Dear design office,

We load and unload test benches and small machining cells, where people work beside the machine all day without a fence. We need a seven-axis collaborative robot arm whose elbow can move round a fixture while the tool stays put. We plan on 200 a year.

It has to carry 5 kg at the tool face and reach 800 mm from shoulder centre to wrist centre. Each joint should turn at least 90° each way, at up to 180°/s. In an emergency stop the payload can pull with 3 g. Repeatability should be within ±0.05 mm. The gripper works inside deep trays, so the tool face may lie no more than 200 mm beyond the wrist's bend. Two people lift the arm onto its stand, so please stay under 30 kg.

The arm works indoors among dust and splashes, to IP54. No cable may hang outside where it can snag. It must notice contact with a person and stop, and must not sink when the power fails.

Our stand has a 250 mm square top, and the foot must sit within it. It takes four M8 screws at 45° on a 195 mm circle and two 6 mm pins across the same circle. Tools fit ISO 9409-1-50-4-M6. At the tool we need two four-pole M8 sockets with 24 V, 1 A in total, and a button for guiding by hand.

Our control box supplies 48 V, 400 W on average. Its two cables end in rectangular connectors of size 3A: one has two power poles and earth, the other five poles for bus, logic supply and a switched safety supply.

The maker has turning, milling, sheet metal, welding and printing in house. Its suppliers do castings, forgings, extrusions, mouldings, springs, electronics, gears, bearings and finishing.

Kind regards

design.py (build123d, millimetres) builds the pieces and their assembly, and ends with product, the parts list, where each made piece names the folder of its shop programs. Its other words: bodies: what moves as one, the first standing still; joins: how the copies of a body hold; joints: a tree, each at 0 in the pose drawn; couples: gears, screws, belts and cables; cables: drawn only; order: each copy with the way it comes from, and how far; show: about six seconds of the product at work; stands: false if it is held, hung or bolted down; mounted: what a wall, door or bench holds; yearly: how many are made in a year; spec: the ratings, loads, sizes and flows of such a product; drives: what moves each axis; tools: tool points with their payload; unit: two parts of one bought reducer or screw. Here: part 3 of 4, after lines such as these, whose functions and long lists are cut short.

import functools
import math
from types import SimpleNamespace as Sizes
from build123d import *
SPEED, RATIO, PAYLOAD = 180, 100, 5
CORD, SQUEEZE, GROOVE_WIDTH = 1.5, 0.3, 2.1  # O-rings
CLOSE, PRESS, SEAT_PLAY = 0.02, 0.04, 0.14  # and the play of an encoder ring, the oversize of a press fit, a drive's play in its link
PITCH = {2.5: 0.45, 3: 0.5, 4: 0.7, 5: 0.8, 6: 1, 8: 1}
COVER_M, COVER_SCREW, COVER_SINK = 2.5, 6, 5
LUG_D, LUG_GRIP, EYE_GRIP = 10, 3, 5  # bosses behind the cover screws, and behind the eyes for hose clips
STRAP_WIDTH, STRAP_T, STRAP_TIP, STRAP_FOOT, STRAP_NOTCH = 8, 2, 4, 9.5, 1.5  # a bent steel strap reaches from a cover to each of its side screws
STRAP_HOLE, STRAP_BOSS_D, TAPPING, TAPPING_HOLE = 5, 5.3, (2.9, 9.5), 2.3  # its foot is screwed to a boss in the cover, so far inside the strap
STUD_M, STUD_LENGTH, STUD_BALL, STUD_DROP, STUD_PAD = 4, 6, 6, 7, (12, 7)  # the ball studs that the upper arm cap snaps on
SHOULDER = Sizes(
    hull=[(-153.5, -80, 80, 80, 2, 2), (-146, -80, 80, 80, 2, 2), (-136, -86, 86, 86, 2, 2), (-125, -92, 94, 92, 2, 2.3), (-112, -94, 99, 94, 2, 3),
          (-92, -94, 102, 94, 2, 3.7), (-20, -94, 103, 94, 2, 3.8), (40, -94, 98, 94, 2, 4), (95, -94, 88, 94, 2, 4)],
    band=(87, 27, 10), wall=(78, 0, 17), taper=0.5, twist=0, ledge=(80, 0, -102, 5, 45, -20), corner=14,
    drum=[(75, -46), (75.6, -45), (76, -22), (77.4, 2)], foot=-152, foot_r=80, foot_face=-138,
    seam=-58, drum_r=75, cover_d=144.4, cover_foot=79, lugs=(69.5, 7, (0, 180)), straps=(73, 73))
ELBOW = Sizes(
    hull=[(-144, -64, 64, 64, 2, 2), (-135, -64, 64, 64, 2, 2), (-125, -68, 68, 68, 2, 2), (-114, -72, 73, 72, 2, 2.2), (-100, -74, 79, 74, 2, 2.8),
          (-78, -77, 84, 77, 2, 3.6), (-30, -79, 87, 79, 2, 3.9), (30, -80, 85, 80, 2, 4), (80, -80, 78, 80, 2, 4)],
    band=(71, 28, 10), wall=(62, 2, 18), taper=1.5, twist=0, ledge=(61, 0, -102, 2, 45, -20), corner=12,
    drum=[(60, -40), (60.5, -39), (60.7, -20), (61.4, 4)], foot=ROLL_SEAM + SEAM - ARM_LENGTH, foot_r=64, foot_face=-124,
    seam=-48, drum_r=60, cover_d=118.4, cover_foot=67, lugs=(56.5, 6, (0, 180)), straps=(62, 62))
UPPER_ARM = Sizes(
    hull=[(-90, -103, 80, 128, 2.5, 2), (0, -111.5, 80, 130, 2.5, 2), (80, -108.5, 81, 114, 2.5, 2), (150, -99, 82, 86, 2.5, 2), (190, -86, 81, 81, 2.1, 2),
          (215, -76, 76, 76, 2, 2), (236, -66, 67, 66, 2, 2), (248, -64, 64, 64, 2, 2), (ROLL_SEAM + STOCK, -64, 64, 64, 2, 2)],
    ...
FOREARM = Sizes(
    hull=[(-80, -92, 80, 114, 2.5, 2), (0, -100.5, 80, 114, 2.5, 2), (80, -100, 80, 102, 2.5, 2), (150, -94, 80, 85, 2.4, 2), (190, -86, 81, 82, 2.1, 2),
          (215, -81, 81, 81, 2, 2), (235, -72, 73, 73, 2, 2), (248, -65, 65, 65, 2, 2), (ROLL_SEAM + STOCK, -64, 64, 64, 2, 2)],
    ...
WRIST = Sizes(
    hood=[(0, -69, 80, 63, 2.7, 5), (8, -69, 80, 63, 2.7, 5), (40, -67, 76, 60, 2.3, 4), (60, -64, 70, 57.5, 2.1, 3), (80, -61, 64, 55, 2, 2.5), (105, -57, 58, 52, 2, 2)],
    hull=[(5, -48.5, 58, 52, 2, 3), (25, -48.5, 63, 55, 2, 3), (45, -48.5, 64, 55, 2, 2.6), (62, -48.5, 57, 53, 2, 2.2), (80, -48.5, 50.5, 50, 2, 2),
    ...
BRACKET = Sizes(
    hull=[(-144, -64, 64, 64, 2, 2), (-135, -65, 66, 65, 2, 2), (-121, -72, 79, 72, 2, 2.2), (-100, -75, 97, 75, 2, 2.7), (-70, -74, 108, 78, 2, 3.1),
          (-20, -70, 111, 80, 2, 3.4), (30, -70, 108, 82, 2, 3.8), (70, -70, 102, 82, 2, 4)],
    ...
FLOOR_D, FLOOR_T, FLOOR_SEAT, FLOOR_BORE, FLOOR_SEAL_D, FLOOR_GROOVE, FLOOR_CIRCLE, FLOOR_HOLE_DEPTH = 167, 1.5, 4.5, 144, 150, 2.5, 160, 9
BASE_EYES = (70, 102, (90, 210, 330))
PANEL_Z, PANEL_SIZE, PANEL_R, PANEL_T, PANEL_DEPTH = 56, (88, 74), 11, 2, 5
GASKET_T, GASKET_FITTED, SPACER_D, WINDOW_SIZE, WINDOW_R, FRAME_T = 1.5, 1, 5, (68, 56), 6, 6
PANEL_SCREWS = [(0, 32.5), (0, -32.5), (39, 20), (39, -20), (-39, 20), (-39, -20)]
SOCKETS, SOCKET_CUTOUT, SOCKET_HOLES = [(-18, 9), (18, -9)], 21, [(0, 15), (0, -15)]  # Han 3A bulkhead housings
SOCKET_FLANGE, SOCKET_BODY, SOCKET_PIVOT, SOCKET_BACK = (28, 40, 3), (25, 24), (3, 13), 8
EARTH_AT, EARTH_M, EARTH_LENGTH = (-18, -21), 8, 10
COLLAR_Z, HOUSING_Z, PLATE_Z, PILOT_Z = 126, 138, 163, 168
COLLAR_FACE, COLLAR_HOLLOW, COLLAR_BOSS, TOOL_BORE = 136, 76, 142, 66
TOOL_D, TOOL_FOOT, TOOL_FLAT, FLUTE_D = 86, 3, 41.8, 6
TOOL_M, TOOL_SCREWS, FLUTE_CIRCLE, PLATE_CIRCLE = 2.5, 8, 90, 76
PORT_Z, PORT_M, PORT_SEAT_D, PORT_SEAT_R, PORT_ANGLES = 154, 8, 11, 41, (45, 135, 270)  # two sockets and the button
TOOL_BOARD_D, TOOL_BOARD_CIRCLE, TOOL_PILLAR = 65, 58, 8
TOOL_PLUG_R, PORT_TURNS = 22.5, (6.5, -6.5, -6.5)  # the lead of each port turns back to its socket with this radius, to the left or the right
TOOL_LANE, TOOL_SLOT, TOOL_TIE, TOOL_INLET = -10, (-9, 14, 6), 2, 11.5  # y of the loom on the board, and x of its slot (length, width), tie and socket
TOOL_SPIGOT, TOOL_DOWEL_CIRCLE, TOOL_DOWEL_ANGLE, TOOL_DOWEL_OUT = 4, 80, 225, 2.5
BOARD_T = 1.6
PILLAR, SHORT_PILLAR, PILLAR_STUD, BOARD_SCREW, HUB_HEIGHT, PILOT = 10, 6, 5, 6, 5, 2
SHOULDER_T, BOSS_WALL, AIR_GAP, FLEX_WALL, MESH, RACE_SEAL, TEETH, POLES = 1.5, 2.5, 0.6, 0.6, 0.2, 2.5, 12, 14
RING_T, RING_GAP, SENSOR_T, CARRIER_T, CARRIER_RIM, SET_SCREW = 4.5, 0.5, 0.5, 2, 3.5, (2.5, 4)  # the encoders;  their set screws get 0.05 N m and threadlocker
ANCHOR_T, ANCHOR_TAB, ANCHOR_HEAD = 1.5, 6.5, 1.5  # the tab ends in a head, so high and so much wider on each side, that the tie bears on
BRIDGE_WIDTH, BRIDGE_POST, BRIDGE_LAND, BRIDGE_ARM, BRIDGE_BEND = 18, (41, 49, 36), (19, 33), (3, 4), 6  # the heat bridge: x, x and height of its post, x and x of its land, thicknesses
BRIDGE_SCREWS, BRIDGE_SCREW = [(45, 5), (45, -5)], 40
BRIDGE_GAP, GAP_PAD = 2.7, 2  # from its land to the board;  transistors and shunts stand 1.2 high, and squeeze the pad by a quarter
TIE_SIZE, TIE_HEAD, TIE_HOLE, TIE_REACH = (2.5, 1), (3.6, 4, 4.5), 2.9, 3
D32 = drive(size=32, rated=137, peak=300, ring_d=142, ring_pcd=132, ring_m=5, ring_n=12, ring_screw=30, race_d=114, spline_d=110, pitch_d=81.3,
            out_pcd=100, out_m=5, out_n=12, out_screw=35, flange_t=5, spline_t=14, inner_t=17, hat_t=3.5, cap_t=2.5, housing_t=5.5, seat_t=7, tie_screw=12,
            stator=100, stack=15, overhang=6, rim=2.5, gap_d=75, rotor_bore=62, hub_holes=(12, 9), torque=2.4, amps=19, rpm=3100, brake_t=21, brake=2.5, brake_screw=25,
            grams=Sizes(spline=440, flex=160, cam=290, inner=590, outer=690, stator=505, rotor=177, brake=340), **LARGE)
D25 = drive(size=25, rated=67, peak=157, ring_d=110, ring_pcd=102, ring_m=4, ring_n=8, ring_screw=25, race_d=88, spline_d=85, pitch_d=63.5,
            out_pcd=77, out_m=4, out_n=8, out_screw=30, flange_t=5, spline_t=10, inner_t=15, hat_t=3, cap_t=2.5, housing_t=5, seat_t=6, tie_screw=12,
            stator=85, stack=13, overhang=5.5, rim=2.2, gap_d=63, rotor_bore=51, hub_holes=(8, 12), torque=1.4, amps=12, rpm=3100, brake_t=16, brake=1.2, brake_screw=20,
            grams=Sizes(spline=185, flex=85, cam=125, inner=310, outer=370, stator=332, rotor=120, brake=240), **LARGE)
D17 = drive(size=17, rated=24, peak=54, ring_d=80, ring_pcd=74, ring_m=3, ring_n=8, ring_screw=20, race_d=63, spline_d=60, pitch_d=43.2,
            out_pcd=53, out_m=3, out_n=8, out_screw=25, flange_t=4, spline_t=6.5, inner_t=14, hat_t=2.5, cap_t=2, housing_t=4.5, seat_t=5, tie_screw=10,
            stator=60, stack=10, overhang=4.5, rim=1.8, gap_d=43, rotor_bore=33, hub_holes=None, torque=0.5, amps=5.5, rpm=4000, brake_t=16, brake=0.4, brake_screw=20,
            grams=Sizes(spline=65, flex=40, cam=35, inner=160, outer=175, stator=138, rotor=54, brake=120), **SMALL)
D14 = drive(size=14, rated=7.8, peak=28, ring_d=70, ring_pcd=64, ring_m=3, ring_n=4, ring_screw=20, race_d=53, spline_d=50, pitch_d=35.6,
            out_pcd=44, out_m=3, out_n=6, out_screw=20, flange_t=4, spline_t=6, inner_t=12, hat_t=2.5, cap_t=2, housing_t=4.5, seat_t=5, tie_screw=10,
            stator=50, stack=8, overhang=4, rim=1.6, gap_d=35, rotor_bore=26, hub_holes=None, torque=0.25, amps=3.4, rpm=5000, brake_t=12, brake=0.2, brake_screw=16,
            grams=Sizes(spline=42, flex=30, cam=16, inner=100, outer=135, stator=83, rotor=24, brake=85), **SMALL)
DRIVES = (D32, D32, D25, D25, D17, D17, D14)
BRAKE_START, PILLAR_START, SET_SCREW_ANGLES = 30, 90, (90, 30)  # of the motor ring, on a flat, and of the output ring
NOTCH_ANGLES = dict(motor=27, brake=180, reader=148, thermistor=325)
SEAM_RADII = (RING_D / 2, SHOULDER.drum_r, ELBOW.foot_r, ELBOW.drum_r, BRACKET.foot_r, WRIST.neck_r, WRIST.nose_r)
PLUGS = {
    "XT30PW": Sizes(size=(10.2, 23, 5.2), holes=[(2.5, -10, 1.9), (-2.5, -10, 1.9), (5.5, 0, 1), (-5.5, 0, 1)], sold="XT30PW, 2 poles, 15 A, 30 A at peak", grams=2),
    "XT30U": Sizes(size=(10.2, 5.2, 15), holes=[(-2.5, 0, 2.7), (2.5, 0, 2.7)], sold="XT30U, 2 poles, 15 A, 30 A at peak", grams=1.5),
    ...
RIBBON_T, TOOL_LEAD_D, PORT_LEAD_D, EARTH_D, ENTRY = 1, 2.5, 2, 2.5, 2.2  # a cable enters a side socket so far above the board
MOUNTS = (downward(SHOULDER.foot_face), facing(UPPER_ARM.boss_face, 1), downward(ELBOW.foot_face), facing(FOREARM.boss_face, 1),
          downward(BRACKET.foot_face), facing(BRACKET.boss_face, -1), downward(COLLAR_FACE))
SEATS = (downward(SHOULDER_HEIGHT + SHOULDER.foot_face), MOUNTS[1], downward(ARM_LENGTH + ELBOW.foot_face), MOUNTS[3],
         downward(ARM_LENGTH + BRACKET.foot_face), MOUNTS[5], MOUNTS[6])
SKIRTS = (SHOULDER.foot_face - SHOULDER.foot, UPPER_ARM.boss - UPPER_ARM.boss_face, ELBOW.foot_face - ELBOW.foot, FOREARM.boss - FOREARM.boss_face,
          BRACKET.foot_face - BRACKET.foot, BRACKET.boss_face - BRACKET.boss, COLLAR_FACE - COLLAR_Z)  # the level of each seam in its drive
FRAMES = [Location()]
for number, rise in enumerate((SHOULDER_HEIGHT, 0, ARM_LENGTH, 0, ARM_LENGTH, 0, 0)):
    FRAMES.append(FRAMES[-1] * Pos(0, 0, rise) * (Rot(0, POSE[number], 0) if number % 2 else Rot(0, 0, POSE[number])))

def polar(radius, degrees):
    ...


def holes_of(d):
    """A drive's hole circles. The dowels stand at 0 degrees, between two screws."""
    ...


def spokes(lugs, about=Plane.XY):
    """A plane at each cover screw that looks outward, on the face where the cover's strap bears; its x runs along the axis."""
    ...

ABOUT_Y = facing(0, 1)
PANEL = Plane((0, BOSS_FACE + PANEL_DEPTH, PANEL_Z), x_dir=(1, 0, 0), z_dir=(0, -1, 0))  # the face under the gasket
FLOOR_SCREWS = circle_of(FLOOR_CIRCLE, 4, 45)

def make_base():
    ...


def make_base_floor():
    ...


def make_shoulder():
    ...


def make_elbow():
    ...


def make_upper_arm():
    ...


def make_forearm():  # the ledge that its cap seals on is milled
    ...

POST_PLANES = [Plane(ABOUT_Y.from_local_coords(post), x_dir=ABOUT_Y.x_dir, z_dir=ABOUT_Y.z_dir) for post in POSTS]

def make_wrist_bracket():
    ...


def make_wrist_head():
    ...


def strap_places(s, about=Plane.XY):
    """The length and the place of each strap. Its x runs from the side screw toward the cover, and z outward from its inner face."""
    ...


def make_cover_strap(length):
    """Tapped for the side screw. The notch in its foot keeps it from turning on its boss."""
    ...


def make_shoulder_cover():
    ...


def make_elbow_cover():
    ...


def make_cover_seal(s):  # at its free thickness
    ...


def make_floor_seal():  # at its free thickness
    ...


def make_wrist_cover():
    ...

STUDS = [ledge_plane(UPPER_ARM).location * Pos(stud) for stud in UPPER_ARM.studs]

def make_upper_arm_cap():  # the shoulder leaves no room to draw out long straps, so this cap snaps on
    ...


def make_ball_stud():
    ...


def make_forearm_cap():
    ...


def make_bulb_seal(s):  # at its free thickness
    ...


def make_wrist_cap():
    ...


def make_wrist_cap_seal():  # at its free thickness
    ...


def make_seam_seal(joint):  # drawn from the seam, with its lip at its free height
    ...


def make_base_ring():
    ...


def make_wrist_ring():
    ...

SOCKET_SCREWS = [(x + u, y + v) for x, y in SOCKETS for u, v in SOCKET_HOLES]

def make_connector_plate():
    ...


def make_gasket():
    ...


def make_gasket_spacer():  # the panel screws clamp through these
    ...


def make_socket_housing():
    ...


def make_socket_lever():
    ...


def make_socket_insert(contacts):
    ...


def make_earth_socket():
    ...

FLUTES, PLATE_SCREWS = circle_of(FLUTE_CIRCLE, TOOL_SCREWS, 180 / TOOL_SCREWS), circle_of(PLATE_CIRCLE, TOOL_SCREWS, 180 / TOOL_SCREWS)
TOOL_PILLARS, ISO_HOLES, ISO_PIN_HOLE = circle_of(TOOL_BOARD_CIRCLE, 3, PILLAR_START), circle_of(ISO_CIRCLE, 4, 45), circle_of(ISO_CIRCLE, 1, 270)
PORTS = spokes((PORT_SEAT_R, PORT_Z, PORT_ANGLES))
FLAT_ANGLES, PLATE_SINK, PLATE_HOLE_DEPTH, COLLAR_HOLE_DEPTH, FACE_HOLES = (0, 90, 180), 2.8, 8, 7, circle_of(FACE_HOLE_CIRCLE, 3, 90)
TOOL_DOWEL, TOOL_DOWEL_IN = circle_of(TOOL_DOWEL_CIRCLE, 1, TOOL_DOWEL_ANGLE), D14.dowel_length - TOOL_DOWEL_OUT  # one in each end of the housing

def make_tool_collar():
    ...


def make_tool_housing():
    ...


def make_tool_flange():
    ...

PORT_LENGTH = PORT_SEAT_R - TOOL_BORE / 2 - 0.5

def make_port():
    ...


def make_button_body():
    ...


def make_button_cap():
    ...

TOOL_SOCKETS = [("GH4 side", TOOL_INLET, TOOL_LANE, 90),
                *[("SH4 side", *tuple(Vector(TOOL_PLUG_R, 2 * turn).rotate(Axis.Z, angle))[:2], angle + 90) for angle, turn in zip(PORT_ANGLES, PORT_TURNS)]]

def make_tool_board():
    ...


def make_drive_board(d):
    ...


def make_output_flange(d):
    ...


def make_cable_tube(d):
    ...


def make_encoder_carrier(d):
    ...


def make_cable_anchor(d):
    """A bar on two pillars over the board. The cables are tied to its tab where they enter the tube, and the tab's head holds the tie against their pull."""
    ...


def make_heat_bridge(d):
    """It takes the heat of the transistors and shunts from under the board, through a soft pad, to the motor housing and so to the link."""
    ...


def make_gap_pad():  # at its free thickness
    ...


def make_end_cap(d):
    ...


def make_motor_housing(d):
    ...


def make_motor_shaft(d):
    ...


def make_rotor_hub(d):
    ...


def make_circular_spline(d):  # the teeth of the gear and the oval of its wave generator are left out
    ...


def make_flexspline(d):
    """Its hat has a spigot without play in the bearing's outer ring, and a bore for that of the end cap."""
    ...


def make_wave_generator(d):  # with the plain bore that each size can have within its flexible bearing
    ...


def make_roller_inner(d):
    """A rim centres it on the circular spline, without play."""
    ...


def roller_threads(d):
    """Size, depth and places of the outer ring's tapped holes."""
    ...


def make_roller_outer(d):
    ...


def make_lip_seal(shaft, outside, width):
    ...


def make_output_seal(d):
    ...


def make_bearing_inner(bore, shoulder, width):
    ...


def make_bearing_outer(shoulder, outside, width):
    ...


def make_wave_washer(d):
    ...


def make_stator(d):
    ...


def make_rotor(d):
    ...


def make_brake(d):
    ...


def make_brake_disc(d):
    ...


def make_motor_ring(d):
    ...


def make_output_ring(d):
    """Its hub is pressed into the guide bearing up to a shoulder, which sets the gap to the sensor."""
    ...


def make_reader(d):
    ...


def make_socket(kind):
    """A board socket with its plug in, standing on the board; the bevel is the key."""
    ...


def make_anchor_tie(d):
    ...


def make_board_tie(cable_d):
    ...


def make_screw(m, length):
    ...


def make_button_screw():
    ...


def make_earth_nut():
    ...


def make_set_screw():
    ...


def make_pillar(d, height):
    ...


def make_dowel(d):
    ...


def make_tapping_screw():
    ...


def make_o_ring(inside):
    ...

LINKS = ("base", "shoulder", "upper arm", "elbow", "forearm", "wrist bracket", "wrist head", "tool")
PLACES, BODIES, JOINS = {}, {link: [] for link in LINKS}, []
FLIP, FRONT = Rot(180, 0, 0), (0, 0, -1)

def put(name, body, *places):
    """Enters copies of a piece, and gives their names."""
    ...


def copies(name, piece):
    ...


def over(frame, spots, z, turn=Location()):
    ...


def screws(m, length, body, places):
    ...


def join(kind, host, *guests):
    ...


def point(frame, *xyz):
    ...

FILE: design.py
def heading(frame, *xyz):
    return [round(c, 6) for c in ((frame * Pos(*xyz)).position - frame.position).normalized()]


def step(names, frame, travel, way=(0, 0, 1)):
    return {"put": names, "from": heading(frame, *way), "travel": travel}


def group(name, first, steps, frame, travel, way=(0, 0, 1)):
    """Built aside on its first piece, then brought in as one."""
    return [{"group": name, "steps": [{"put": first}, *steps]}, step(["@" + name], frame, travel, way)]


def fitted_sockets(joint):
    """A board's sockets by what they are for. J4 feeds the wrist's thinner cores from its fused outlet, and J7 hands no motor rail on."""
    sockets = dict(DRIVES[joint].sockets)
    fused = sockets.pop("wrist_out", None)
    if joint == 3:
        sockets["power_out"] = fused
    if joint == 6:
        del sockets["power_out"]
    return sockets


def fit_drive(joint):
    """One drive: its copies, the steps that build it on the link that it turns, and those before and after it goes into its housing."""
    d, h, name = DRIVES[joint], holes_of(DRIVES[joint]), f"J{joint + 1}"
    driven, housed = (5, 6) if joint == 5 else (joint + 1, joint)  # J6 lies in the wrist head and turns the bracket
    out, fixed = FRAMES[driven] * MOUNTS[joint].location, FRAMES[housed] * SEATS[joint].location
    link, case, rotor, far = LINKS[driven], LINKS[housed], f"{name} rotor", d.tube_end + 10
    sized = lambda piece, body, frame: put(f"{piece} {d.size}", body, frame)
    shared = lambda piece, body, *frames: put(f"{piece} {d.family}", body, *frames)
    at = lambda frame, z: frame * Pos(0, 0, z)

    dowel = shared("Dowel", link, *over(out, h.out_dowel, d.dowel - d.dowel_length))
    flange, tube, spline, inner = (sized(piece, link, out) for piece in ("Output flange", "Cable tube", "Circular spline", "Roller inner ring"))
    outer, flex, cap, housing, stator, brake = (sized(piece, case, fixed) for piece in ("Roller outer ring", "Flexspline", "End cap", "Motor housing", "Stator", "Brake"))
    cam, shaft, hub, magnets, disc = (sized(piece, rotor, fixed) for piece in ("Wave generator", "Motor shaft", "Rotor hub", "Rotor", "Brake disc"))
    race_seal = sized("Output seal", case, at(fixed, d.spline_end + 0.5))
    nose_seal = shared("Nose seal", link, at(out, d.flange_t - d.nose_seal[1]))
    land_seal = shared("Motor seal", case, at(fixed, d.nose_z + d.land_seal[1]) * FLIP)
    seam_seal = put(f"Seam seal {2 * SEAM_RADII[joint]:g}", link, at(out, SKIRTS[joint]))
    bearings = at(fixed, d.front_bearing_z), at(fixed, d.back_z)
    cones, cups = shared("Bearing inner ring", rotor, *bearings), shared("Bearing outer ring", case, *bearings)
    rings = [at(fixed, z) * Rot(0, 0, angle) for z, angle in zip((d.ring_z, d.carrier_z - RING_GAP - RING_T), SET_SCREW_ANGLES)]
    motor_ring, output_ring = shared("Motor encoder ring", rotor, rings[0]), shared("Output encoder ring", link, rings[1])
    locks = [step(put("Set screw", body, ring * Pos(seat / 2 + SET_SCREW[1], 0, RING_T / 2) * Rot(0, 90, 0)), ring, 15, (1, 0, 0))
             for body, ring, seat in zip((rotor, link), rings, (d.flats, d.tube[0] - CLOSE))]
    carrier, guide_cup, guide_cone = (shared(piece, body, at(fixed, d.carrier_z)) for piece, body in (("Encoder carrier", case), ("Guide outer ring", case), ("Guide inner ring", link)))
    reader, pcb = shared("Encoder reader", case, at(fixed, d.reader_z)), shared("Drive board", case, at(fixed, d.board_z))
    sockets = [put(f"Socket {kind}", case, fixed * Pos(x, y, d.board_top) * Rot(0, 0, angle)) for kind, x, y, angle in fitted_sockets(joint).values()]
    seat_dowel = shared("Dowel", case, *over(fixed, h.ring_dowel, d.seat_z - d.dowel))
    washer, anchor, tie = (shared(piece, case, at(fixed, z)) for piece, z in (("Wave washer", d.back_z + d.bearing[1]), ("Cable anchor", d.anchor_z), ("Anchor tie", d.tie_z)))
    inlet_ties = [board_tie(pcb, case, fixed * Pos(d.sockets[inlet][1], d.tie_y, d.board_top), size) for inlet, size in (("power_in", d.core), ("control_in", d.loom))]
    # The front bearing goes in with retaining compound, which holds it when the cap is warm. Each motor is clocked at its cam, and passes at 0.02 off the cap's pilot.
    # Its flexspline is then pressed on at the bench, between two rings that bear on hat and housing flange, so no pressing force passes through a bearing.
    join("press", cap, cups[:1], housing, flex), join("glue", housing, stator), join("glue", hub, magnets), join("glue", shaft, hub), join("glue", carrier, guide_cup)
    join("press", flange, tube, nose_seal), join("press", outer, race_seal), join("press", cap, land_seal), join("press", shaft, cam, cones), join("press", output_ring, guide_cone)
    join("press", CASTINGS[driven], dowel, seam_seal), join("press", CASTINGS[housed], seat_dowel), join("solder", pcb, *sockets), join("tie", anchor, tie)
    pillars = lambda z: step(shared("Short pillar", case, *over(fixed, h.pillar, z)), out, 15)
    cooling = fit_heat_bridge(d, case, fixed) if d.bridged else []

    motor = [step(land_seal, fixed, 10, FRONT), step(cones[:1] + cups[:1], fixed, 15), *group(f"{name} shaft", shaft, [step(cam, fixed, 30, FRONT)], fixed, far, FRONT),
             *group(f"{name} magnets", hub, [step(magnets, fixed, 30)], fixed, far), step(cones[1:] + cups[1:], fixed, far),
             *group(f"{name} stator", housing, [step(stator, fixed, 40, FRONT), step(washer, fixed, 50, FRONT)], fixed, far), step(brake + disc, fixed, 40),
             step(screws(d.m, d.brake_screw, case, over(fixed, h.brake, d.brake_head)), fixed, 35), step(motor_ring, fixed, 15), locks[0], step(flex, fixed, far, FRONT)]
    build = [{"put": seam_seal, "in_place": "opened"}, step(dowel, out, 35), *group(f"{name} output", flange, [step(nose_seal, out, 12), step(tube, out, far, FRONT)], out, 35),
             step(spline, out, far), *group(f"{name} bearing", inner + outer, [step(race_seal, out, 10, FRONT)], out, far),
             step(screws(d.out_m, d.out_screw, link, over(out, h.out, d.out_head)), out, 50), *group(f"{name} motor", cap, motor, out, far),
             step(screws(d.m, d.tie_screw, case, over(fixed, h.tie, d.tie_head)), out, 20), pillars(d.brake_end), step(reader, out, 25), pillars(d.reader_z + BOARD_T),
             *group(f"{name} encoder", carrier, [step(guide_cone + guide_cup, out, 10, FRONT), step(output_ring, out, 10, FRONT)], out, 25), pillars(d.carrier_z + CARRIER_T), locks[1],
             *cooling, *group(f"{name} board", pcb, [step(sum(sockets, []), fixed, 10)], out, 25),
             step(screws(d.m, BOARD_SCREW, case, over(fixed, h.pillar[:1], d.board_top)) + shared("Pillar", case, *over(fixed, h.pillar[1:], d.board_top)), out, 12),
             step(anchor, out, 15), step(screws(d.m, BOARD_SCREW, case, over(fixed, h.pillar[1:], d.anchor_z + ANCHOR_T)), out, 12)]
    return Sizes(d=d, name=name, out=out, fixed=fixed, link=link, case=case, rotor=rotor, build=build, travel=far + 30, gear=cam + spline, motor=stator + magnets,
                 sockets=fitted_sockets(joint), pin=step(seat_dowel, fixed, 20, FRONT), fasten=step(screws(d.ring_m, d.ring_screw, case, over(fixed, h.ring, d.seat_z + d.seat_t)), fixed, 45),
                 ties=[{"put": tie, "in_place": "tied"}, *inlet_ties])


def fit_heat_bridge(d, body, frame):
    bridge, pad = put("Heat bridge", body, frame * Pos(0, 0, d.brake_z)), put("Gap pad", body, frame * Pos(0, 0, d.board_z - BRIDGE_GAP))
    join("glue", bridge, pad)
    return [step(bridge, frame, 45), step(screws(d.m, BRIDGE_SCREW, body, over(frame, BRIDGE_SCREWS, d.brake_z + BRIDGE_POST[2])), frame, 45), step(pad, frame, 10)]


def board_tie(pcb, body, frame, cable_d):
    """A tie through a board, over a cable that runs along the frame's y."""
    tie = put(f"Board tie {cable_d:g}", body, frame * Rot(90, 0, 0))
    join("tie", pcb, tie)
    return {"put": tie, "in_place": "tied"}


def shift(frame, *xyz):
    return [round(c, 3) for c in (frame * Pos(*xyz)).position - frame.position]


def fit_cover(name, link, s, about, moves, sideways=0):
    """A cover with its straps and its seal, then its screws. moves: its way off the link. sideways: the screws come the cover's way, so far from their holes."""
    frame, body = FRAMES[link], LINKS[link]
    cover, lugs, path = put(name, body, frame), [frame * plane.location for plane in spokes(s.lugs, about)], [shift(frame, *move) for move in moves]
    steps = [{"put": cover}]
    for length, place in strap_places(s, about):
        foot = frame * place * Pos(length - STRAP_T, 0, -STRAP_HOLE) * Rot(0, -90, 0)
        steps += [step(put(f"Cover strap {length}", body, frame * place), foot, 10), step(put("Tapping screw", body, foot), foot, 15)]
    steps.append(sponge(name, link, cover))
    heads = [screws(COVER_M, COVER_SCREW, body, [lug * Pos(0, 0, LUG_GRIP)]) for lug in lugs]
    return [{"group": name, "steps": steps}, {"put": ["@" + name], "path": path},
            *[{"put": screw, "path": [shift(lug, 0, 0, sideways), *path]} if sideways else step(screw, lug, 60) for screw, lug in zip(heads, lugs)]]


def sponge(name, link, host):
    """The strip that seals a cover, stuck on its rim or in a groove."""
    strip = put(f"{name} seal", LINKS[link], FRAMES[link])
    join("glue", host, strip)
    return {"put": strip, "in_place": "wound"}  # it is laid round from its roll


def fit_eyes(link, eyes):
    planes = [FRAMES[link] * plane.location for plane in spokes(eyes)]
    return [step(screws(COVER_M, COVER_SCREW, LINKS[link], [plane * Pos(0, 0, EYE_GRIP)]), plane, 30) for plane in planes]


def fit_snapped_cap():
    """The step that screws the studs into the upper arm, and those that press its cap on them."""
    frame, name, places = FRAMES[2], "Upper arm cap", [FRAMES[2] * stud for stud in STUDS]
    studs, cap = put("Ball stud", LINKS[2], *places), put(name, LINKS[2], frame)
    JOINS.extend([*cap, stud, "snap"] for stud in studs)
    return step(studs, places[0], 10), [{"group": name, "steps": [{"put": cap}, sponge(name, 2, cap)]},
                                        {"put": ["@" + name], "path": [shift(places[0], 0, 0, STUD_DROP + STUD_BALL / 2), shift(places[0], 0, 150, 0)]}]


def fit_floor():
    frame, face = FRAMES[0], FLOOR_SEAT - FLOOR_T
    return [sponge("Base floor", 0, CASTINGS[0]), step(put("Base floor", "base", Pos(0, 0, face)), frame, 10, FRONT),
            step(put("Panel screw", "base", *over(frame, FLOOR_SCREWS, face, FLIP)), frame, 15, FRONT)]


def fit_ring(name, link):
    ring = put(name, LINKS[link], FRAMES[link])
    join("glue", CASTINGS[link], ring)
    return step(ring, FRAMES[link], 12)


PLATE_BACK = PANEL.offset(GASKET_FITTED).location
PLATE_FACE = PLATE_BACK * Pos(0, 0, PANEL_T)


def fit_panel():
    steps = []
    for (x, y), kind in zip(SOCKETS, ("Power", "Bus")):
        at = PLATE_FACE * Pos(x, y)
        housing, lever, insert = put("Socket housing", "base", at), put("Socket lever", "base", at), put(f"{kind} insert", "base", at)
        join("press", housing, insert)  # a small screw of the housing holds it
        steps += [step(housing + lever, at, 10), step(insert, at, 35, FRONT)]
    steps += [step(screws(3, 5, "base", over(PLATE_BACK, SOCKET_SCREWS, 0, FLIP)), PLATE_FACE, 15, FRONT),
              step(put("Earth socket", "base", *over(PLATE_FACE, [EARTH_AT], 0)), PLATE_FACE, 15),
              step(put("Earth nut", "base", *over(PLATE_BACK, [EARTH_AT], 0, FLIP)), PLATE_FACE, 15, FRONT)]
    return [step(put("Gasket", "base", PANEL.offset((GASKET_FITTED - GASKET_T) / 2).location), PLATE_FACE, 10),
            step(put("Gasket spacer", "base", *over(PANEL.location, PANEL_SCREWS, 0)), PLATE_FACE, 10),
            *group("panel", put("Connector plate", "base", PLATE_BACK), steps, PLATE_FACE, 20),
            step(put("Panel screw", "base", *over(PLATE_FACE, PANEL_SCREWS, 0)), PLATE_FACE, 20)]


TOOL_BOARD_Z = COLLAR_BOSS + TOOL_PILLAR


def fit_tool_end():
    frame, top = FRAMES[7], TOOL_BOARD_Z + BOARD_T
    ports = [frame * port.location for port in PORTS]
    pcb = put("Tool board", "tool", frame * Pos(0, 0, TOOL_BOARD_Z))
    sockets = [put(f"Socket {kind}", "tool", frame * Pos(x, y, top) * Rot(0, 0, angle))[0] for kind, x, y, angle in TOOL_SOCKETS]
    housing, pins = put("Tool housing", "tool", frame), [put("Dowel small", "tool", *over(frame, TOOL_DOWEL, z)) for z in (HOUSING_Z - TOOL_DOWEL_OUT, PLATE_Z - TOOL_DOWEL_IN)]
    lower, upper = (put("Tool seal", "tool", frame * Pos(0, 0, z)) for z in (HOUSING_Z + (CORD - SQUEEZE) / 2, PLATE_Z - (CORD - SQUEEZE) / 2))
    join("solder", pcb, sockets), join("press", housing, *pins)
    fittings = [*[step(put("Tool socket", "tool", port), port, 15) for port in ports[:2]], step(put("Button body", "tool", ports[2]) + put("Button cap", "tool", ports[2]), ports[2], 15)]
    return [step(put("Tool pillar", "tool", *over(frame, TOOL_PILLARS, COLLAR_BOSS)), frame, 15),
            *group("tool board", pcb, [step(sockets, frame, 10)], frame, 20),
            step(screws(TOOL_M, BOARD_SCREW, "tool", over(frame, TOOL_PILLARS, top)), frame, 12), board_tie(pcb, "tool", frame * Pos(TOOL_TIE, TOOL_LANE, top) * Rot(0, 0, 90), TOOL_LEAD_D),
            step(lower, frame, 25), *group("tool housing", housing, [step(pins[0], frame, 10, FRONT), step(pins[1], frame, 10)], frame, 25), *fittings,
            step(screws(TOOL_M, 8, "tool", over(frame, FLUTES, HOUSING_Z + TOOL_FOOT)), frame, 35), step(upper, frame, 10), step(put("Tool flange", "tool", frame), frame, 10),
            step(screws(TOOL_M, 8, "tool", over(frame, PLATE_SCREWS, PILOT_Z - PLATE_SINK)), frame, 20)]


def fit_wrist_cover():
    frame, cover = FRAMES[5], put("Wrist cover", LINKS[5], FRAMES[5])
    return [*group("Wrist cover", cover, [sponge("Wrist cover", 5, cover)], frame, 25, (0, 1, 0)),
            step(screws(COVER_M, 8, LINKS[5], [frame * post.location * Pos(0, 0, LUG_GRIP) for post in POST_PLANES]), frame, 20, (0, 1, 0))]


CASTINGS = [put(name, link, frame) for name, link, frame in
            zip(("Base", "Shoulder", "Upper arm", "Elbow", "Forearm", "Wrist bracket", "Wrist head", "Tool collar"), LINKS, FRAMES)]
J1, J2, J3, J4, J5, J6, J7 = JOINTS = [fit_drive(joint) for joint in range(7)]


def roll_joint(j, link):
    """A link, with its drive built on it, slides into the link before it and is screwed to its seat from behind."""
    return [j.pin, *group(LINKS[link], CASTINGS[link], j.build, j.fixed, j.travel, FRONT), j.fasten]


def limb(link, roll, pitch, *fittings):
    """An arm gets the roll joint in its bulb, then the pitch drive on its cheek."""
    steps = [*roll_joint(roll, link + 1), *fittings, *pitch.build]
    return [pitch.pin, *group(LINKS[link], CASTINGS[link], steps, pitch.fixed, pitch.travel + 30, FRONT), pitch.fasten]


# All covers go on last, so each of them, and the board and plugs behind it, comes off the whole robot.
# A drive leaves its housing on the link that it turns; for J3, J5 and J7 the housing first comes off its pitch joint. Board, encoder and motor are units that
# are built on the bench and come off without breaking a bond. The motor takes the flexspline with it, which frees the output screws. Brake and motor ring come off by screws.
STUDS_IN, SNAPPED_CAP = fit_snapped_cap()
ORDER = [{"put": CASTINGS[0]}, fit_ring("Base ring", 0), *fit_eyes(0, BASE_EYES), *roll_joint(J1, 1), *limb(2, J3, J2, STUDS_IN, *fit_eyes(2, UPPER_ARM.eyes)), *limb(4, J5, J4), *J6.build,
         *group(LINKS[6], CASTINGS[6], [fit_ring("Wrist ring", 6), *roll_joint(J7, 7), J6.pin], J6.fixed, J6.travel), J6.fasten, *[tie for j in JOINTS for tie in j.ties], *fit_tool_end(),
         *fit_cover("Wrist cap", 6, WRIST, ABOUT_Y, [(0, -150, 0)], sideways=25), *fit_wrist_cover(),
         *fit_cover("Forearm cap", 4, FOREARM, Plane.XY, [(0, 0, -58), (0, 150, 0)]), *SNAPPED_CAP,
         *[line for name, link, s in (("Elbow cover", 3, ELBOW), ("Shoulder cover", 1, SHOULDER)) for line in fit_cover(name, link, s, ABOUT_Y, [(0, 110, 0)])],
         *fit_panel(), *fit_floor()]

# ---------------------------------------------------------------- Cables
# The way through each link from a drive's tube to the next board: off the middle, y, z, and the heading in y and z
ROUTES = {1: [(3, 16, -116, 1, 0), (4, 33, -116, 1, 0), (11, 56, -92, 0, 1)],
          2: [(3, -87, 16, 0, 1), (9, -84, 132, 0, 1), (14, -50, 166.5, 1, 0)],
          3: [(3, 15, -102, 1, 0.1), (4, 25, -99, 1, 0.5), (13, 53, -60, 0, 1)],
          4: [(3, -77, 16, 0, 1), (9, -73, 143, 0, 1), (10, -40, 176, 1, 0)],
          5: [(2, 11.5, -110.5, 1, 0), (5, 62, -112, 1, 0), (7, 87, -87, 0, 1), (7, 88.5, -46, 0, 1), (3, 98, -13, 0, 1)]}
J6_LOOP = [(2, -28, 0, -1, 0), (3, -39, 11, 0, 1), (6, -39, 21, 0, 1), (9, -28, 32, 1, 0)]
J7_LOOP = [(7, -50, 2, 0, 1), (10, -50, 28, 0, 1)]
TOOL_LOOP = [(5.5, -5.5, 1, -1), (19.5, 0.5, 0, 1), (0, 21, -1, 0), (-24, -2, 0, -1), (-16, TOOL_LANE, 1, 0)]  # under the tool board: x, y and the heading
STRANDS = [Sizes(role="power", size="core", across=across, finish=finish) for across, finish in ((-1, "#c0281e rubber"), (1, "black rubber"))]
STRANDS.append(LOOM := Sizes(role="control", size="loom", across=0, finish="#5a2d82 rubber"))
BACK = (0, 0, 1)


def via(body, frame, xyz, way):
    return [body, point(frame, *xyz), heading(frame, *way)]


def cable(diameter, finish, *through):
    return {"d": diameter, "finish": finish, "through": list(through)}


def arch(j, start, end, z, size):
    """Over a board, from rising at start to falling at end, both at the level z."""
    start, end = Vector(*start, z), Vector(*end, z)
    way, span = (end - start).normalized(), (end - start).length
    bend = 3.3 * size if span > 8 * size else span / 2
    crown = [start + way * bend, end - way * bend] if bend < span / 2 else [start + way * bend]
    return [via(j.case, j.fixed, start, BACK), *[via(j.case, j.fixed, at + Vector(0, 0, bend), way) for at in crown], via(j.case, j.fixed, end, FRONT)]


def trunk(strand):
    """One power core, or the control loom, from board to board. It is tied to the anchor of the drive that it leaves, and to the board that it reaches,
    so it twists over the tube and the whole link, and no twist or pull reaches a plug. The one to J6 takes the tube of J6 too; the one to J7 stays in the wrist head."""
    size, side = lambda j: getattr(j.d, strand.size), 1 if strand is LOOM else -1
    apart = lambda d: strand.across * (d / 2 + 0.05)
    middle = lambda off, d: side * (off + abs(strand.across) * d / 4) + apart(d)

    def outlet(j):
        kind, x, y, _ = j.sockets[f"{strand.role}_out"]
        return x + strand.across * PLUGS[kind].size[0] / 4, y, j.d.board_top + PLUGS[kind].size[2]

    def inlet(j, *level_from):
        kind, x, y, _ = j.d.sockets[f"{strand.role}_in"]
        width, depth, _ = PLUGS[kind].size
        return [*[via(j.case, j.fixed, (x + apart(size(j)), out, j.d.board_top + size(j) / 2), (0, -1, 0)) for out in (*level_from, j.d.tie_y)],
                via(j.case, j.fixed, (x + strand.across * width / 4, y + depth / 2, j.d.board_top + ENTRY), (0, -1, 0))]

    def tube(j, d):
        lane = middle(j.d.loom / 2, d), j.d.tab_y + d / 2
        return lane, [via(j.case, j.fixed, (*lane, z), FRONT) for z in (j.d.tie_z, j.d.tube_end - 5)] + [via(j.link, j.out, (lane[0], 0, -HUB_HEIGHT), FRONT)]

    def leave(j, d):
        (*at, z), (lane, down) = outlet(j), tube(j, d)
        return [*[via(j.case, j.fixed, (*at, z), BACK)] * (z < j.d.anchor_z), *arch(j, at, lane, max(z, j.d.anchor_z), d), *down]

    along = lambda link, rows, d: [via(LINKS[link], FRAMES[link], (middle(x, d), y, z), (0, dy, dz)) for x, y, z, dy, dz in rows]
    socket, wrist = SOCKETS[strand is LOOM], size(J6)
    back_through_j6 = [[body, at, [-c for c in way]] for body, at, way in tube(J6, wrist)[1][::-1]]
    cables = [cable(size(J1), strand.finish, via("base", PLATE_FACE, (socket[0] + 3 * strand.across, socket[1], -SOCKET_BACK), FRONT), *inlet(J1, J1.d.board_d / 2)),
              *[cable(size(b), strand.finish, *leave(a, size(b)), *along(link, ROUTES[link], size(b)), *inlet(b)) for link, a, b in zip((1, 2, 3, 4), JOINTS, JOINTS[1:])],
              cable(wrist, strand.finish, *leave(J5, wrist), *along(5, ROUTES[5], wrist), *back_through_j6, *along(6, J6_LOOP, wrist), *inlet(J6)),
              cable(wrist, strand.finish, via(J6.case, J6.fixed, outlet(J6), BACK), *along(6, J7_LOOP, wrist), *inlet(J7))]
    if strand is LOOM:
        cables.append(cable(TOOL_LEAD_D, strand.finish, *leave(J7, TOOL_LEAD_D)[:-1], *tool_loop()))
    return cables


def tool_loop():
    """The loom takes the turn of J7 in one loose lap under the tool board, rises through its slot, and is tied on top before its plug."""
    on_tool, under, top = functools.partial(via, "tool", FRAMES[7]), TOOL_BOARD_Z - TOOL_LEAD_D / 2 - 0.3, TOOL_BOARD_Z + BOARD_T
    return [on_tool((0, 0, under - 8), BACK), *[on_tool((x, y, under), (dx, dy, 0)) for x, y, dx, dy in TOOL_LOOP],
            *[on_tool((x, TOOL_LANE, top + TOOL_LEAD_D / 2), (1, 0, 0)) for x in (TOOL_SLOT[0] + TOOL_SLOT[1] / 2, TOOL_TIE)],
            on_tool((TOOL_INLET - PLUGS["GH4 side"].size[1] / 2, TOOL_LANE, top + ENTRY), (1, 0, 0))]


def leads(j):
    """The flat leads of the motor, its thermistor, the brake and the encoder reader rise through notches in the board's rim, and loop over into their sockets on top."""
    d, at = j.d, functools.partial(via, j.case, j.fixed)

    def lead(role, size, finish, *start):
        (kind, x, y, _), notch = d.sockets[role], polar(d.notch_r, NOTCH_ANGLES[role])
        return cable(size, finish, *start, at((*notch, d.board_z), BACK), *arch(j, notch, (x, y), d.board_top + PLUGS[kind].size[2], size))

    def from_winding(role, angle):
        """Out through the slot and up beside the brake. Where there is a heat bridge, it swings aside below the arm."""
        winding = min(d.lead_r, d.stator / 2 - d.rim - 0.7)
        onward = (*polar(d.notch_r, NOTCH_ANGLES[role]), d.reader_z) if d.bridged else (*polar(d.lead_r, angle), d.brake_end)
        return [at((*polar(winding, angle), d.back_z - 1), (*polar(2 * (d.lead_r - winding), angle), d.back + 1)), at((*polar(d.lead_r, angle), d.brake_z), BACK), at(onward, BACK)]

    outward = polar(1, NOTCH_ANGLES["reader"])
    return [lead("motor", d.core, "#e07a1f rubber", *from_winding("motor", 0)), lead("thermistor", RIBBON_T, "white rubber", *from_winding("thermistor", -6)),
            lead("brake", RIBBON_T, "black rubber", at((*polar(d.brake_lead_r, NOTCH_ANGLES["brake"]), d.brake_end), BACK)),
            lead("reader", RIBBON_T, "grey rubber", at((*polar(d.reader_r, NOTCH_ANGLES["reader"]), d.reader_z + BOARD_T / 2), (*outward, 0)))]


def port_lead(angle, turn):
    """It runs in over the tool board and turns back into its socket, so it has the slack to be plugged and unplugged."""
    (_, depth, height), at = PLUGS["SH4 side"].size, functools.partial(via, "tool", FRAMES[7] * Rot(0, 0, angle))
    mouth, entry = TOOL_PLUG_R - depth / 2, TOOL_BOARD_Z + BOARD_T + height / 2
    return cable(PORT_LEAD_D, "black rubber", at((PORT_SEAT_R - PORT_LENGTH, 0, PORT_Z), (-1, 0, 0)), at((mouth, 0, entry), (-1, 0, 0)),
                 at((mouth - abs(turn), turn, entry), (0, turn, 0)), at((mouth, 2 * turn, entry), (1, 0, 0)))


def earth_lead():
    (x, top), (_, bottom) = SOCKETS[0], EARTH_AT
    return cable(EARTH_D, "#9bbf1e rubber", via("base", PLATE_FACE, (x, top - 7, -SOCKET_BACK), FRONT), via("base", PLATE_FACE, (x, (top - 7 + bottom) / 2, -21), (0, -1, 0)),
                 via("base", PLATE_FACE, (x, bottom, -EARTH_LENGTH), (0, 0, 1)))


if __name__ == "__main__":
    assembly = Compound(children=[
        *copies("Base", make_base()),  # Base
        *copies("Shoulder", make_shoulder()),  # Shoulder
        *copies("Upper arm", make_upper_arm()),  # Upper arm
        *copies("Elbow", make_elbow()),  # Elbow
        *copies("Forearm", make_forearm()),  # Forearm
        *copies("Wrist bracket", make_wrist_bracket()),  # Wrist bracket
        *copies("Wrist head", make_wrist_head()),  # Wrist head
        *copies("Shoulder cover", make_shoulder_cover()),  # Shoulder cover
        *copies("Elbow cover", make_elbow_cover()),  # Elbow cover
        *copies("Wrist cover", make_wrist_cover()),  # Wrist cover
        *copies("Base floor", make_base_floor()),  # Base floor
        *copies("Upper arm cap", make_upper_arm_cap()),  # Upper arm cap
        *copies("Forearm cap", make_forearm_cap()),  # Forearm cap
        *copies("Wrist cap", make_wrist_cap()),  # Wrist cap
        *copies("Wrist ring", make_wrist_ring()),  # Wrist ring
        *copies("Tool collar", make_tool_collar()),  # Tool collar
        *copies("Tool housing", make_tool_housing()),  # Tool housing
        *copies("Tool flange", make_tool_flange()),  # Tool flange
        *copies("Base ring", make_base_ring()),  # Base ring
        *copies("Connector plate", make_connector_plate()),  # Connector plate
        *copies("Gasket", make_gasket()),  # Gasket
        *copies("Ball stud", make_ball_stud()),  # Ball stud
        *copies("Gasket spacer", make_gasket_spacer()),  # Gasket spacer
        *copies("Upper arm cap seal", make_bulb_seal(UPPER_ARM)),  # Upper arm cap seal
        *copies("Forearm cap seal", make_bulb_seal(FOREARM)),  # Forearm cap seal
        *copies("Wrist cap seal", make_wrist_cap_seal()),  # Wrist cap seal
        *copies("Tool board", make_tool_board()),  # Tool board
        *copies("Output flange 32", make_output_flange(D32)),  # Output flange 32
        *copies("Cable tube 32", make_cable_tube(D32)),  # Cable tube 32
        *copies("End cap 32", make_end_cap(D32)),  # End cap 32
        *copies("Motor housing 32", make_motor_housing(D32)),  # Motor housing 32
        *copies("Motor shaft 32", make_motor_shaft(D32)),  # Motor shaft 32
        *copies("Rotor hub 32", make_rotor_hub(D32)),  # Rotor hub 32
        *copies("Circular spline 32", make_circular_spline(D32)),  # Circular spline 32

        *copies("Flexspline 32", make_flexspline(D32)),  # Flexspline 32
        *copies("Wave generator 32", make_wave_generator(D32)),  # Wave generator 32
        *copies("Roller inner ring 32", make_roller_inner(D32)),  # Roller inner ring 32
        *copies("Roller outer ring 32", make_roller_outer(D32)),  # Roller outer ring 32
        *copies("Output seal 32", make_output_seal(D32)),  # Output seal 32
        *copies("Stator 32", make_stator(D32)),  # Stator 32
        *copies("Rotor 32", make_rotor(D32)),  # Rotor 32
        *copies("Brake 32", make_brake(D32)),  # Brake 32
        *copies("Brake disc 32", make_brake_disc(D32)),  # Brake disc 32
        *copies("Output flange 25", make_output_flange(D25)),  # Output flange 25
        *copies("Cable tube 25", make_cable_tube(D25)),  # Cable tube 25
        *copies("End cap 25", make_end_cap(D25)),  # End cap 25
        *copies("Motor housing 25", make_motor_housing(D25)),  # Motor housing 25
        *copies("Motor shaft 25", make_motor_shaft(D25)),  # Motor shaft 25
        *copies("Rotor hub 25", make_rotor_hub(D25)),  # Rotor hub 25
        *copies("Circular spline 25", make_circular_spline(D25)),  # Circular spline 25
        *copies("Flexspline 25", make_flexspline(D25)),  # Flexspline 25
        *copies("Wave generator 25", make_wave_generator(D25)),  # Wave generator 25
        *copies("Roller inner ring 25", make_roller_inner(D25)),  # Roller inner ring 25
        *copies("Roller outer ring 25", make_roller_outer(D25)),  # Roller outer ring 25
        *copies("Output seal 25", make_output_seal(D25)),  # Output seal 25
        *copies("Stator 25", make_stator(D25)),  # Stator 25
        *copies("Rotor 25", make_rotor(D25)),  # Rotor 25
        *copies("Brake 25", make_brake(D25)),  # Brake 25
        *copies("Brake disc 25", make_brake_disc(D25)),  # Brake disc 25
        *copies("Output flange 17", make_output_flange(D17)),  # Output flange 17
        *copies("Cable tube 17", make_cable_tube(D17)),  # Cable tube 17
        *copies("End cap 17", make_end_cap(D17)),  # End cap 17
        *copies("Motor housing 17", make_motor_housing(D17)),  # Motor housing 17
        *copies("Motor shaft 17", make_motor_shaft(D17)),  # Motor shaft 17
        *copies("Rotor hub 17", make_rotor_hub(D17)),  # Rotor hub 17
        *copies("Circular spline 17", make_circular_spline(D17)),  # Circular spline 17
        *copies("Flexspline 17", make_flexspline(D17)),  # Flexspline 17
        *copies("Wave generator 17", make_wave_generator(D17)),  # Wave generator 17
        *copies("Roller inner ring 17", make_roller_inner(D17)),  # Roller inner ring 17
        *copies("Roller outer ring 17", make_roller_outer(D17)),  # Roller outer ring 17
        *copies("Output seal 17", make_output_seal(D17)),  # Output seal 17
        *copies("Stator 17", make_stator(D17)),  # Stator 17
        *copies("Rotor 17", make_rotor(D17)),  # Rotor 17
        *copies("Brake 17", make_brake(D17)),  # Brake 17
        *copies("Brake disc 17", make_brake_disc(D17)),  # Brake disc 17
        *copies("Output flange 14", make_output_flange(D14)),  # Output flange 14
        *copies("Cable tube 14", make_cable_tube(D14)),  # Cable tube 14
        *copies("End cap 14", make_end_cap(D14)),  # End cap 14
        *copies("Motor housing 14", make_motor_housing(D14)),  # Motor housing 14
        *copies("Motor shaft 14", make_motor_shaft(D14)),  # Motor shaft 14
        *copies("Rotor hub 14", make_rotor_hub(D14)),  # Rotor hub 14
        *copies("Circular spline 14", make_circular_spline(D14)),  # Circular spline 14
        *copies("Flexspline 14", make_flexspline(D14)),  # Flexspline 14
        *copies("Wave generator 14", make_wave_generator(D14)),  # Wave generator 14
        *copies("Roller inner ring 14", make_roller_inner(D14)),  # Roller inner ring 14
        *copies("Roller outer ring 14", make_roller_outer(D14)),  # Roller outer ring 14
        *copies("Output seal 14", make_output_seal(D14)),  # Output seal 14
        *copies("Stator 14", make_stator(D14)),  # Stator 14
        *copies("Rotor 14", make_rotor(D14)),  # Rotor 14
        *copies("Brake 14", make_brake(D14)),  # Brake 14
        *copies("Brake disc 14", make_brake_disc(D14)),  # Brake disc 14
        *copies("Drive board large", make_drive_board(D32)),  # Drive board large
        *copies("Encoder carrier large", make_encoder_carrier(D32)),  # Encoder carrier large
        *copies("Guide inner ring large", make_bearing_inner(D32.hub, D32.guide_ring, D32.guide[1])),  # Guide inner ring large
        *copies("Guide outer ring large", make_bearing_outer(D32.guide_ring, *D32.guide)),  # Guide outer ring large
        *copies("Cable anchor large", make_cable_anchor(D32)),  # Cable anchor large
        *copies("Wave washer large", make_wave_washer(D32)),  # Wave washer large
        *copies("Anchor tie large", make_anchor_tie(D32)),  # Anchor tie large
        *copies("Nose seal large", make_lip_seal(D32.nose, *D32.nose_seal)),  # Nose seal large
        *copies("Motor seal large", make_lip_seal(D32.land, *D32.land_seal)),  # Motor seal large
        *copies("Bearing inner ring large", make_bearing_inner(D32.shaft, D32.inner_ring, D32.bearing[1])),  # Bearing inner ring large
        *copies("Bearing outer ring large", make_bearing_outer(D32.inner_ring, *D32.bearing)),  # Bearing outer ring large
        *copies("Dowel large", make_dowel(D32)),  # Dowel large
        *copies("Motor encoder ring large", make_motor_ring(D32)),  # Motor encoder ring large
        *copies("Output encoder ring large", make_output_ring(D32)),  # Output encoder ring large
        *copies("Encoder reader large", make_reader(D32)),  # Encoder reader large
        *copies("Pillar large", make_pillar(D32, PILLAR)),  # Pillar large
        *copies("Short pillar large", make_pillar(D32, SHORT_PILLAR)),  # Short pillar large
        *copies("Drive board small", make_drive_board(D17)),  # Drive board small
        *copies("Encoder carrier small", make_encoder_carrier(D17)),  # Encoder carrier small
        *copies("Guide inner ring small", make_bearing_inner(D17.hub, D17.guide_ring, D17.guide[1])),  # Guide inner ring small
        *copies("Guide outer ring small", make_bearing_outer(D17.guide_ring, *D17.guide)),  # Guide outer ring small
        *copies("Cable anchor small", make_cable_anchor(D17)),  # Cable anchor small
        *copies("Wave washer small", make_wave_washer(D17)),  # Wave washer small
        *copies("Anchor tie small", make_anchor_tie(D17)),  # Anchor tie small
        *copies("Nose seal small", make_lip_seal(D17.nose, *D17.nose_seal)),  # Nose seal small
        *copies("Motor seal small", make_lip_seal(D17.land, *D17.land_seal)),  # Motor seal small
        *copies("Bearing inner ring small", make_bearing_inner(D17.shaft, D17.inner_ring, D17.bearing[1])),  # Bearing inner ring small
        *copies("Bearing outer ring small", make_bearing_outer(D17.inner_ring, *D17.bearing)),  # Bearing outer ring small
        *copies("Dowel small", make_dowel(D17)),  # Dowel small
        *copies("Motor encoder ring small", make_motor_ring(D17)),  # Motor encoder ring small
        *copies("Output encoder ring small", make_output_ring(D17)),  # Output encoder ring small
        *copies("Encoder reader small", make_reader(D17)),  # Encoder reader small
        *copies("Pillar small", make_pillar(D17, PILLAR)),  # Pillar small
        *copies("Short pillar small", make_pillar(D17, SHORT_PILLAR)),  # Short pillar small
        *copies("Socket housing", make_socket_housing()),  # Socket housing
        *copies("Socket lever", make_socket_lever()),  # Socket lever
        *copies("Power insert", make_socket_insert(3)),  # Power insert
        *copies("Bus insert", make_socket_insert(5)),  # Bus insert
        *copies("Earth socket", make_earth_socket()),  # Earth socket
        *copies("Tool socket", make_port()),  # Tool socket
        *copies("Button body", make_button_body()),  # Button body
        *copies("Button cap", make_button_cap()),  # Button cap
        *copies("Socket XT30PW", make_socket("XT30PW")),  # Socket XT30PW
        *copies("Socket XT30U", make_socket("XT30U")),  # Socket XT30U
        *copies("Socket MR30", make_socket("MR30")),  # Socket MR30
        *copies("Socket Nano-Fit side", make_socket("Nano-Fit side")),  # Socket Nano-Fit side
        *copies("Socket Nano-Fit 2", make_socket("Nano-Fit 2")),  # Socket Nano-Fit 2
        *copies("Socket Nano-Fit 3", make_socket("Nano-Fit 3")),  # Socket Nano-Fit 3
        *copies("Socket PH5 side", make_socket("PH5 side")),  # Socket PH5 side
        *copies("Socket PH5", make_socket("PH5")),  # Socket PH5
        *copies("Socket GH5 side", make_socket("GH5 side")),  # Socket GH5 side
        *copies("Socket GH4 side", make_socket("GH4 side")),  # Socket GH4 side
        *copies("Socket GH5", make_socket("GH5")),  # Socket GH5
        *copies("Socket GH2", make_socket("GH2")),  # Socket GH2
        *copies("Socket SH4 side", make_socket("SH4 side")),  # Socket SH4 side
        *copies("Socket SH6", make_socket("SH6")),  # Socket SH6
        *copies("Socket SH2", make_socket("SH2")),  # Socket SH2
        *copies("Board tie 1.6", make_board_tie(D17.core)),  # Board tie 1.6
        *copies("Board tie 2.4", make_board_tie(D32.core)),  # Board tie 2.4
        *copies("Board tie 2.5", make_board_tie(TOOL_LEAD_D)),  # Board tie 2.5
        *copies("Board tie 3", make_board_tie(D17.loom)),  # Board tie 3
        *copies("Board tie 3.5", make_board_tie(D32.loom)),  # Board tie 3.5
        *copies("Seam seal 158", make_seam_seal(0)),  # Seam seal 158
        *copies("Seam seal 150", make_seam_seal(1)),  # Seam seal 150
        *copies("Seam seal 128", make_seam_seal(2)),  # Seam seal 128
        *copies("Seam seal 120", make_seam_seal(3)),  # Seam seal 120
        *copies("Seam seal 107", make_seam_seal(5)),  # Seam seal 107
        *copies("Seam seal 97", make_seam_seal(6)),  # Seam seal 97
        *copies("Set screw", make_set_screw()),  # Set screw
        *copies("Tool seal", make_o_ring(TOOL_BORE)),  # Tool seal
        *copies("Panel screw", make_button_screw()),  # Panel screw
        *copies("Earth nut", make_earth_nut()),  # Earth nut
        *copies("Cover strap 53", make_cover_strap(53)),  # Cover strap 53
        *copies("Cover strap 62", make_cover_strap(62)),  # Cover strap 62
        *copies("Cover strap 73", make_cover_strap(73)),  # Cover strap 73
        *copies("Cover strap 90", make_cover_strap(90)),  # Cover strap 90
        *copies("Tapping screw", make_tapping_screw()),  # Tapping screw
        *copies("Heat bridge", make_heat_bridge(D32)),  # Heat bridge
        *copies("Gap pad", make_gap_pad()),  # Gap pad
        *copies("Tool pillar", make_pillar(D14, TOOL_PILLAR)),  # Tool pillar
        *copies("Shoulder cover seal", make_cover_seal(SHOULDER)),  # Shoulder cover seal
        *copies("Elbow cover seal", make_cover_seal(ELBOW)),  # Elbow cover seal
        *copies("Wrist cover seal", make_cover_seal(BRACKET)),  # Wrist cover seal
        *copies("Base floor seal", make_floor_seal()),  # Base floor seal
        *copies("Screw M2.5x10", make_screw(2.5, 10)),  # Screw M2.5x10
        *copies("Screw M2.5x16", make_screw(2.5, 16)),  # Screw M2.5x16
        *copies("Screw M2.5x20", make_screw(2.5, 20)),  # Screw M2.5x20
        *copies("Screw M2.5x6", make_screw(2.5, 6)),  # Screw M2.5x6
        *copies("Screw M2.5x8", make_screw(2.5, 8)),  # Screw M2.5x8
        *copies("Screw M3x12", make_screw(3, 12)),  # Screw M3x12
        *copies("Screw M3x20", make_screw(3, 20)),  # Screw M3x20
        *copies("Screw M3x25", make_screw(3, 25)),  # Screw M3x25
        *copies("Screw M3x40", make_screw(3, 40)),  # Screw M3x40
        *copies("Screw M3x5", make_screw(3, 5)),  # Screw M3x5
        *copies("Screw M3x6", make_screw(3, 6)),  # Screw M3x6
        *copies("Screw M4x25", make_screw(4, 25)),  # Screw M4x25
        *copies("Screw M4x30", make_screw(4, 30)),  # Screw M4x30
        *copies("Screw M5x30", make_screw(5, 30)),  # Screw M5x30
        *copies("Screw M5x35", make_screw(5, 35)),  # Screw M5x35
    ])

# ---------------------------------------------------------------- The product
WHITE, BLUE, BARE, SILVER = "white paint", "#1c2566 paint", "aluminium", "#8f9194 anodised aluminium"
CAST, BAR, SHEET, PLASTIC, POWDER = "aluminium A356", "aluminium 6061-T6", "aluminium 5052-H32", "PC-ABS", "PA12"
HAN_HOUSING = "bulkhead housing of size Han 3A with locking lever and gasket, flange tapped M3"
STAINLESS = {"material": "stainless steel 304", "finish": "stainless steel"}


def made(name, material, finish):
    return {name: {"folder": name.lower().replace(" ", "_"), "material": material, "finish": finish}}


def bought(name, sold_as, material, finish, grams, threads=()):
    return {name: {"bought": sold_as, "material": material, "finish": finish, "grams": grams, **({"threads": list(threads)} if threads else {})}}


def thread(male, m, z0, z1, spot=(0, 0)):
    return {"male": male, "d": m, "pitch": PITCH[m], "from": [*spot, z0], "to": [*spot, z1]}


def springy(entry):
    return {name: piece | {"flexible": True} for name, piece in entry.items()}


def seal(name, shaft, outside, width, remark=""):
    return bought(name, f"rotary shaft seal {shaft} x {outside} x {width}, NBR{remark}", "rubber NBR", "black rubber", round(shaft * width / 60, 1))


def sized_pieces(d):
    n, g = d.size, d.grams
    gear, motor = f"strain wave gear set, hat type, size {n}, {RATIO} to 1, cam bored {d.shaft}", f"frameless torque motor {d.stator} x {d.stack}, 48 V, {d.torque} N m, {d.amps} A, {d.rpm} rpm, with thermistor"
    roller, brake = f"crossed roller bearing for strain wave size {n}, {d.ring_d} outside, with pilots and screw holes", f"spring-applied brake {d.brake} N m, 48 V, {d.coil} W, hollow, {d.brake_d} x {d.brake_t}"
    tapped = [thread(False, m, d.outer_end, d.outer_end - depth, spot) for m, depth, spots in roller_threads(d) for spot in spots]
    return (made(f"Output flange {n}", BAR, BARE) | made(f"Cable tube {n}", BAR, BARE) | made(f"End cap {n}", BAR, BARE) | made(f"Motor housing {n}", BAR, BARE)
            | made(f"Motor shaft {n}", "alloy steel 42CrMo4", "steel") | made(f"Rotor hub {n}", BAR, BARE)
            | bought(f"Circular spline {n}", gear, "steel", "blackened steel", g.spline) | bought(f"Flexspline {n}", gear, "steel", "steel", g.flex)
            | bought(f"Wave generator {n}", gear, "steel", "steel", g.cam) | bought(f"Roller inner ring {n}", roller, "steel", "steel", g.inner)
            | bought(f"Roller outer ring {n}", roller, "steel", "steel", g.outer, tapped)
            | seal(f"Output seal {n}", d.race_d, d.race_d + 2 * RACE_SEAL, RACE_SEAL, ", sold with the crossed roller bearing")
            | bought(f"Stator {n}", motor, "steel", "copper", g.stator) | bought(f"Rotor {n}", motor, "steel", "blackened steel", g.rotor)
            | bought(f"Brake {n}", brake, "steel", "zinc steel", g.brake, [thread(False, d.m, d.brake_end, d.brake_end - PILLAR_STUD - 1, spot) for spot in holes_of(d).pillar])
            | bought(f"Brake disc {n}", brake, "steel", "#5b4a3a plastic", 5 * d.disc_t))


def tie(name):
    return springy(bought(name, f"cable tie {TIE_SIZE[0]} x 100, nylon, 80 N", "PA6", "black plastic", 0.2))


def standoff(name, d, height):
    return bought(name, f"hexagon standoff M{d.m} x {height}, male and female, brass", "brass", "brass", round((d.m - 1.2) * height / 8, 1),
                  [thread(True, d.m, 0, -PILLAR_STUD), thread(False, d.m, height, height - PILLAR_STUD)])


def shared_pieces(d):
    n, (outer, inner), m = d.family, d.rings, SET_SCREW[0]
    washer = "wave spring washer for bearing {}, {} x {} x {}, {} N".format(d.bearing_name, *d.wave)
    guide = "ball bearing {} 2Z, {} x {} x {}".format(d.guide_name, d.hub, *d.guide)
    pieces = (made(f"Drive board {n}", "FR4", "green") | made(f"Encoder carrier {n}", BAR, BARE) | made(f"Cable anchor {n}", SHEET, BARE) | tie(f"Anchor tie {n}")
              | springy(bought(f"Wave washer {n}", washer, "spring steel", "blackened steel", round(d.wave[0] ** 2 / 1500, 1)))
              | seal(f"Nose seal {n}", d.nose, *d.nose_seal) | seal(f"Motor seal {n}", d.land, *d.land_seal)
              | {f"Bearing {ring} ring {n}": {"bought": f"BEARING {d.bearing_name}"} for ring in ("inner", "outer")}
              | bought(f"Guide inner ring {n}", guide, "steel", "steel", d.hub / 10) | bought(f"Guide outer ring {n}", guide, "steel", "steel", round(d.guide[0] / 8, 1))
              | {f"Dowel {n}": {"bought": f"ISO2338 {d.dowel}x{d.dowel_length}"}}
              | bought(f"Encoder reader {n}", f"dual absolute encoder reader for rings {outer} and {inner}, 19 bit, 3.3 V", "FR4", "#14532d plastic", round(outer ** 2 / 300)))
    for name, outside, bore, grams in (("Motor", outer, d.ring_seat, outer ** 2 / 80), ("Output", inner, d.tube[0], inner ** 2 / 130)):
        tapped = {"male": False, "d": m, "pitch": PITCH[m], "from": [outside / 2, 0, RING_T / 2], "to": [bore / 2, 0, RING_T / 2]}
        pieces |= bought(f"{name} encoder ring {n}", f"magnetic ring {outside} x {bore}, on its hub, tapped for a set screw", "steel", "dark grey plastic", round(grams), [tapped])
    return pieces | standoff(f"Pillar {n}", d, PILLAR) | standoff(f"Short pillar {n}", d, SHORT_PILLAR)


PIECES = {}
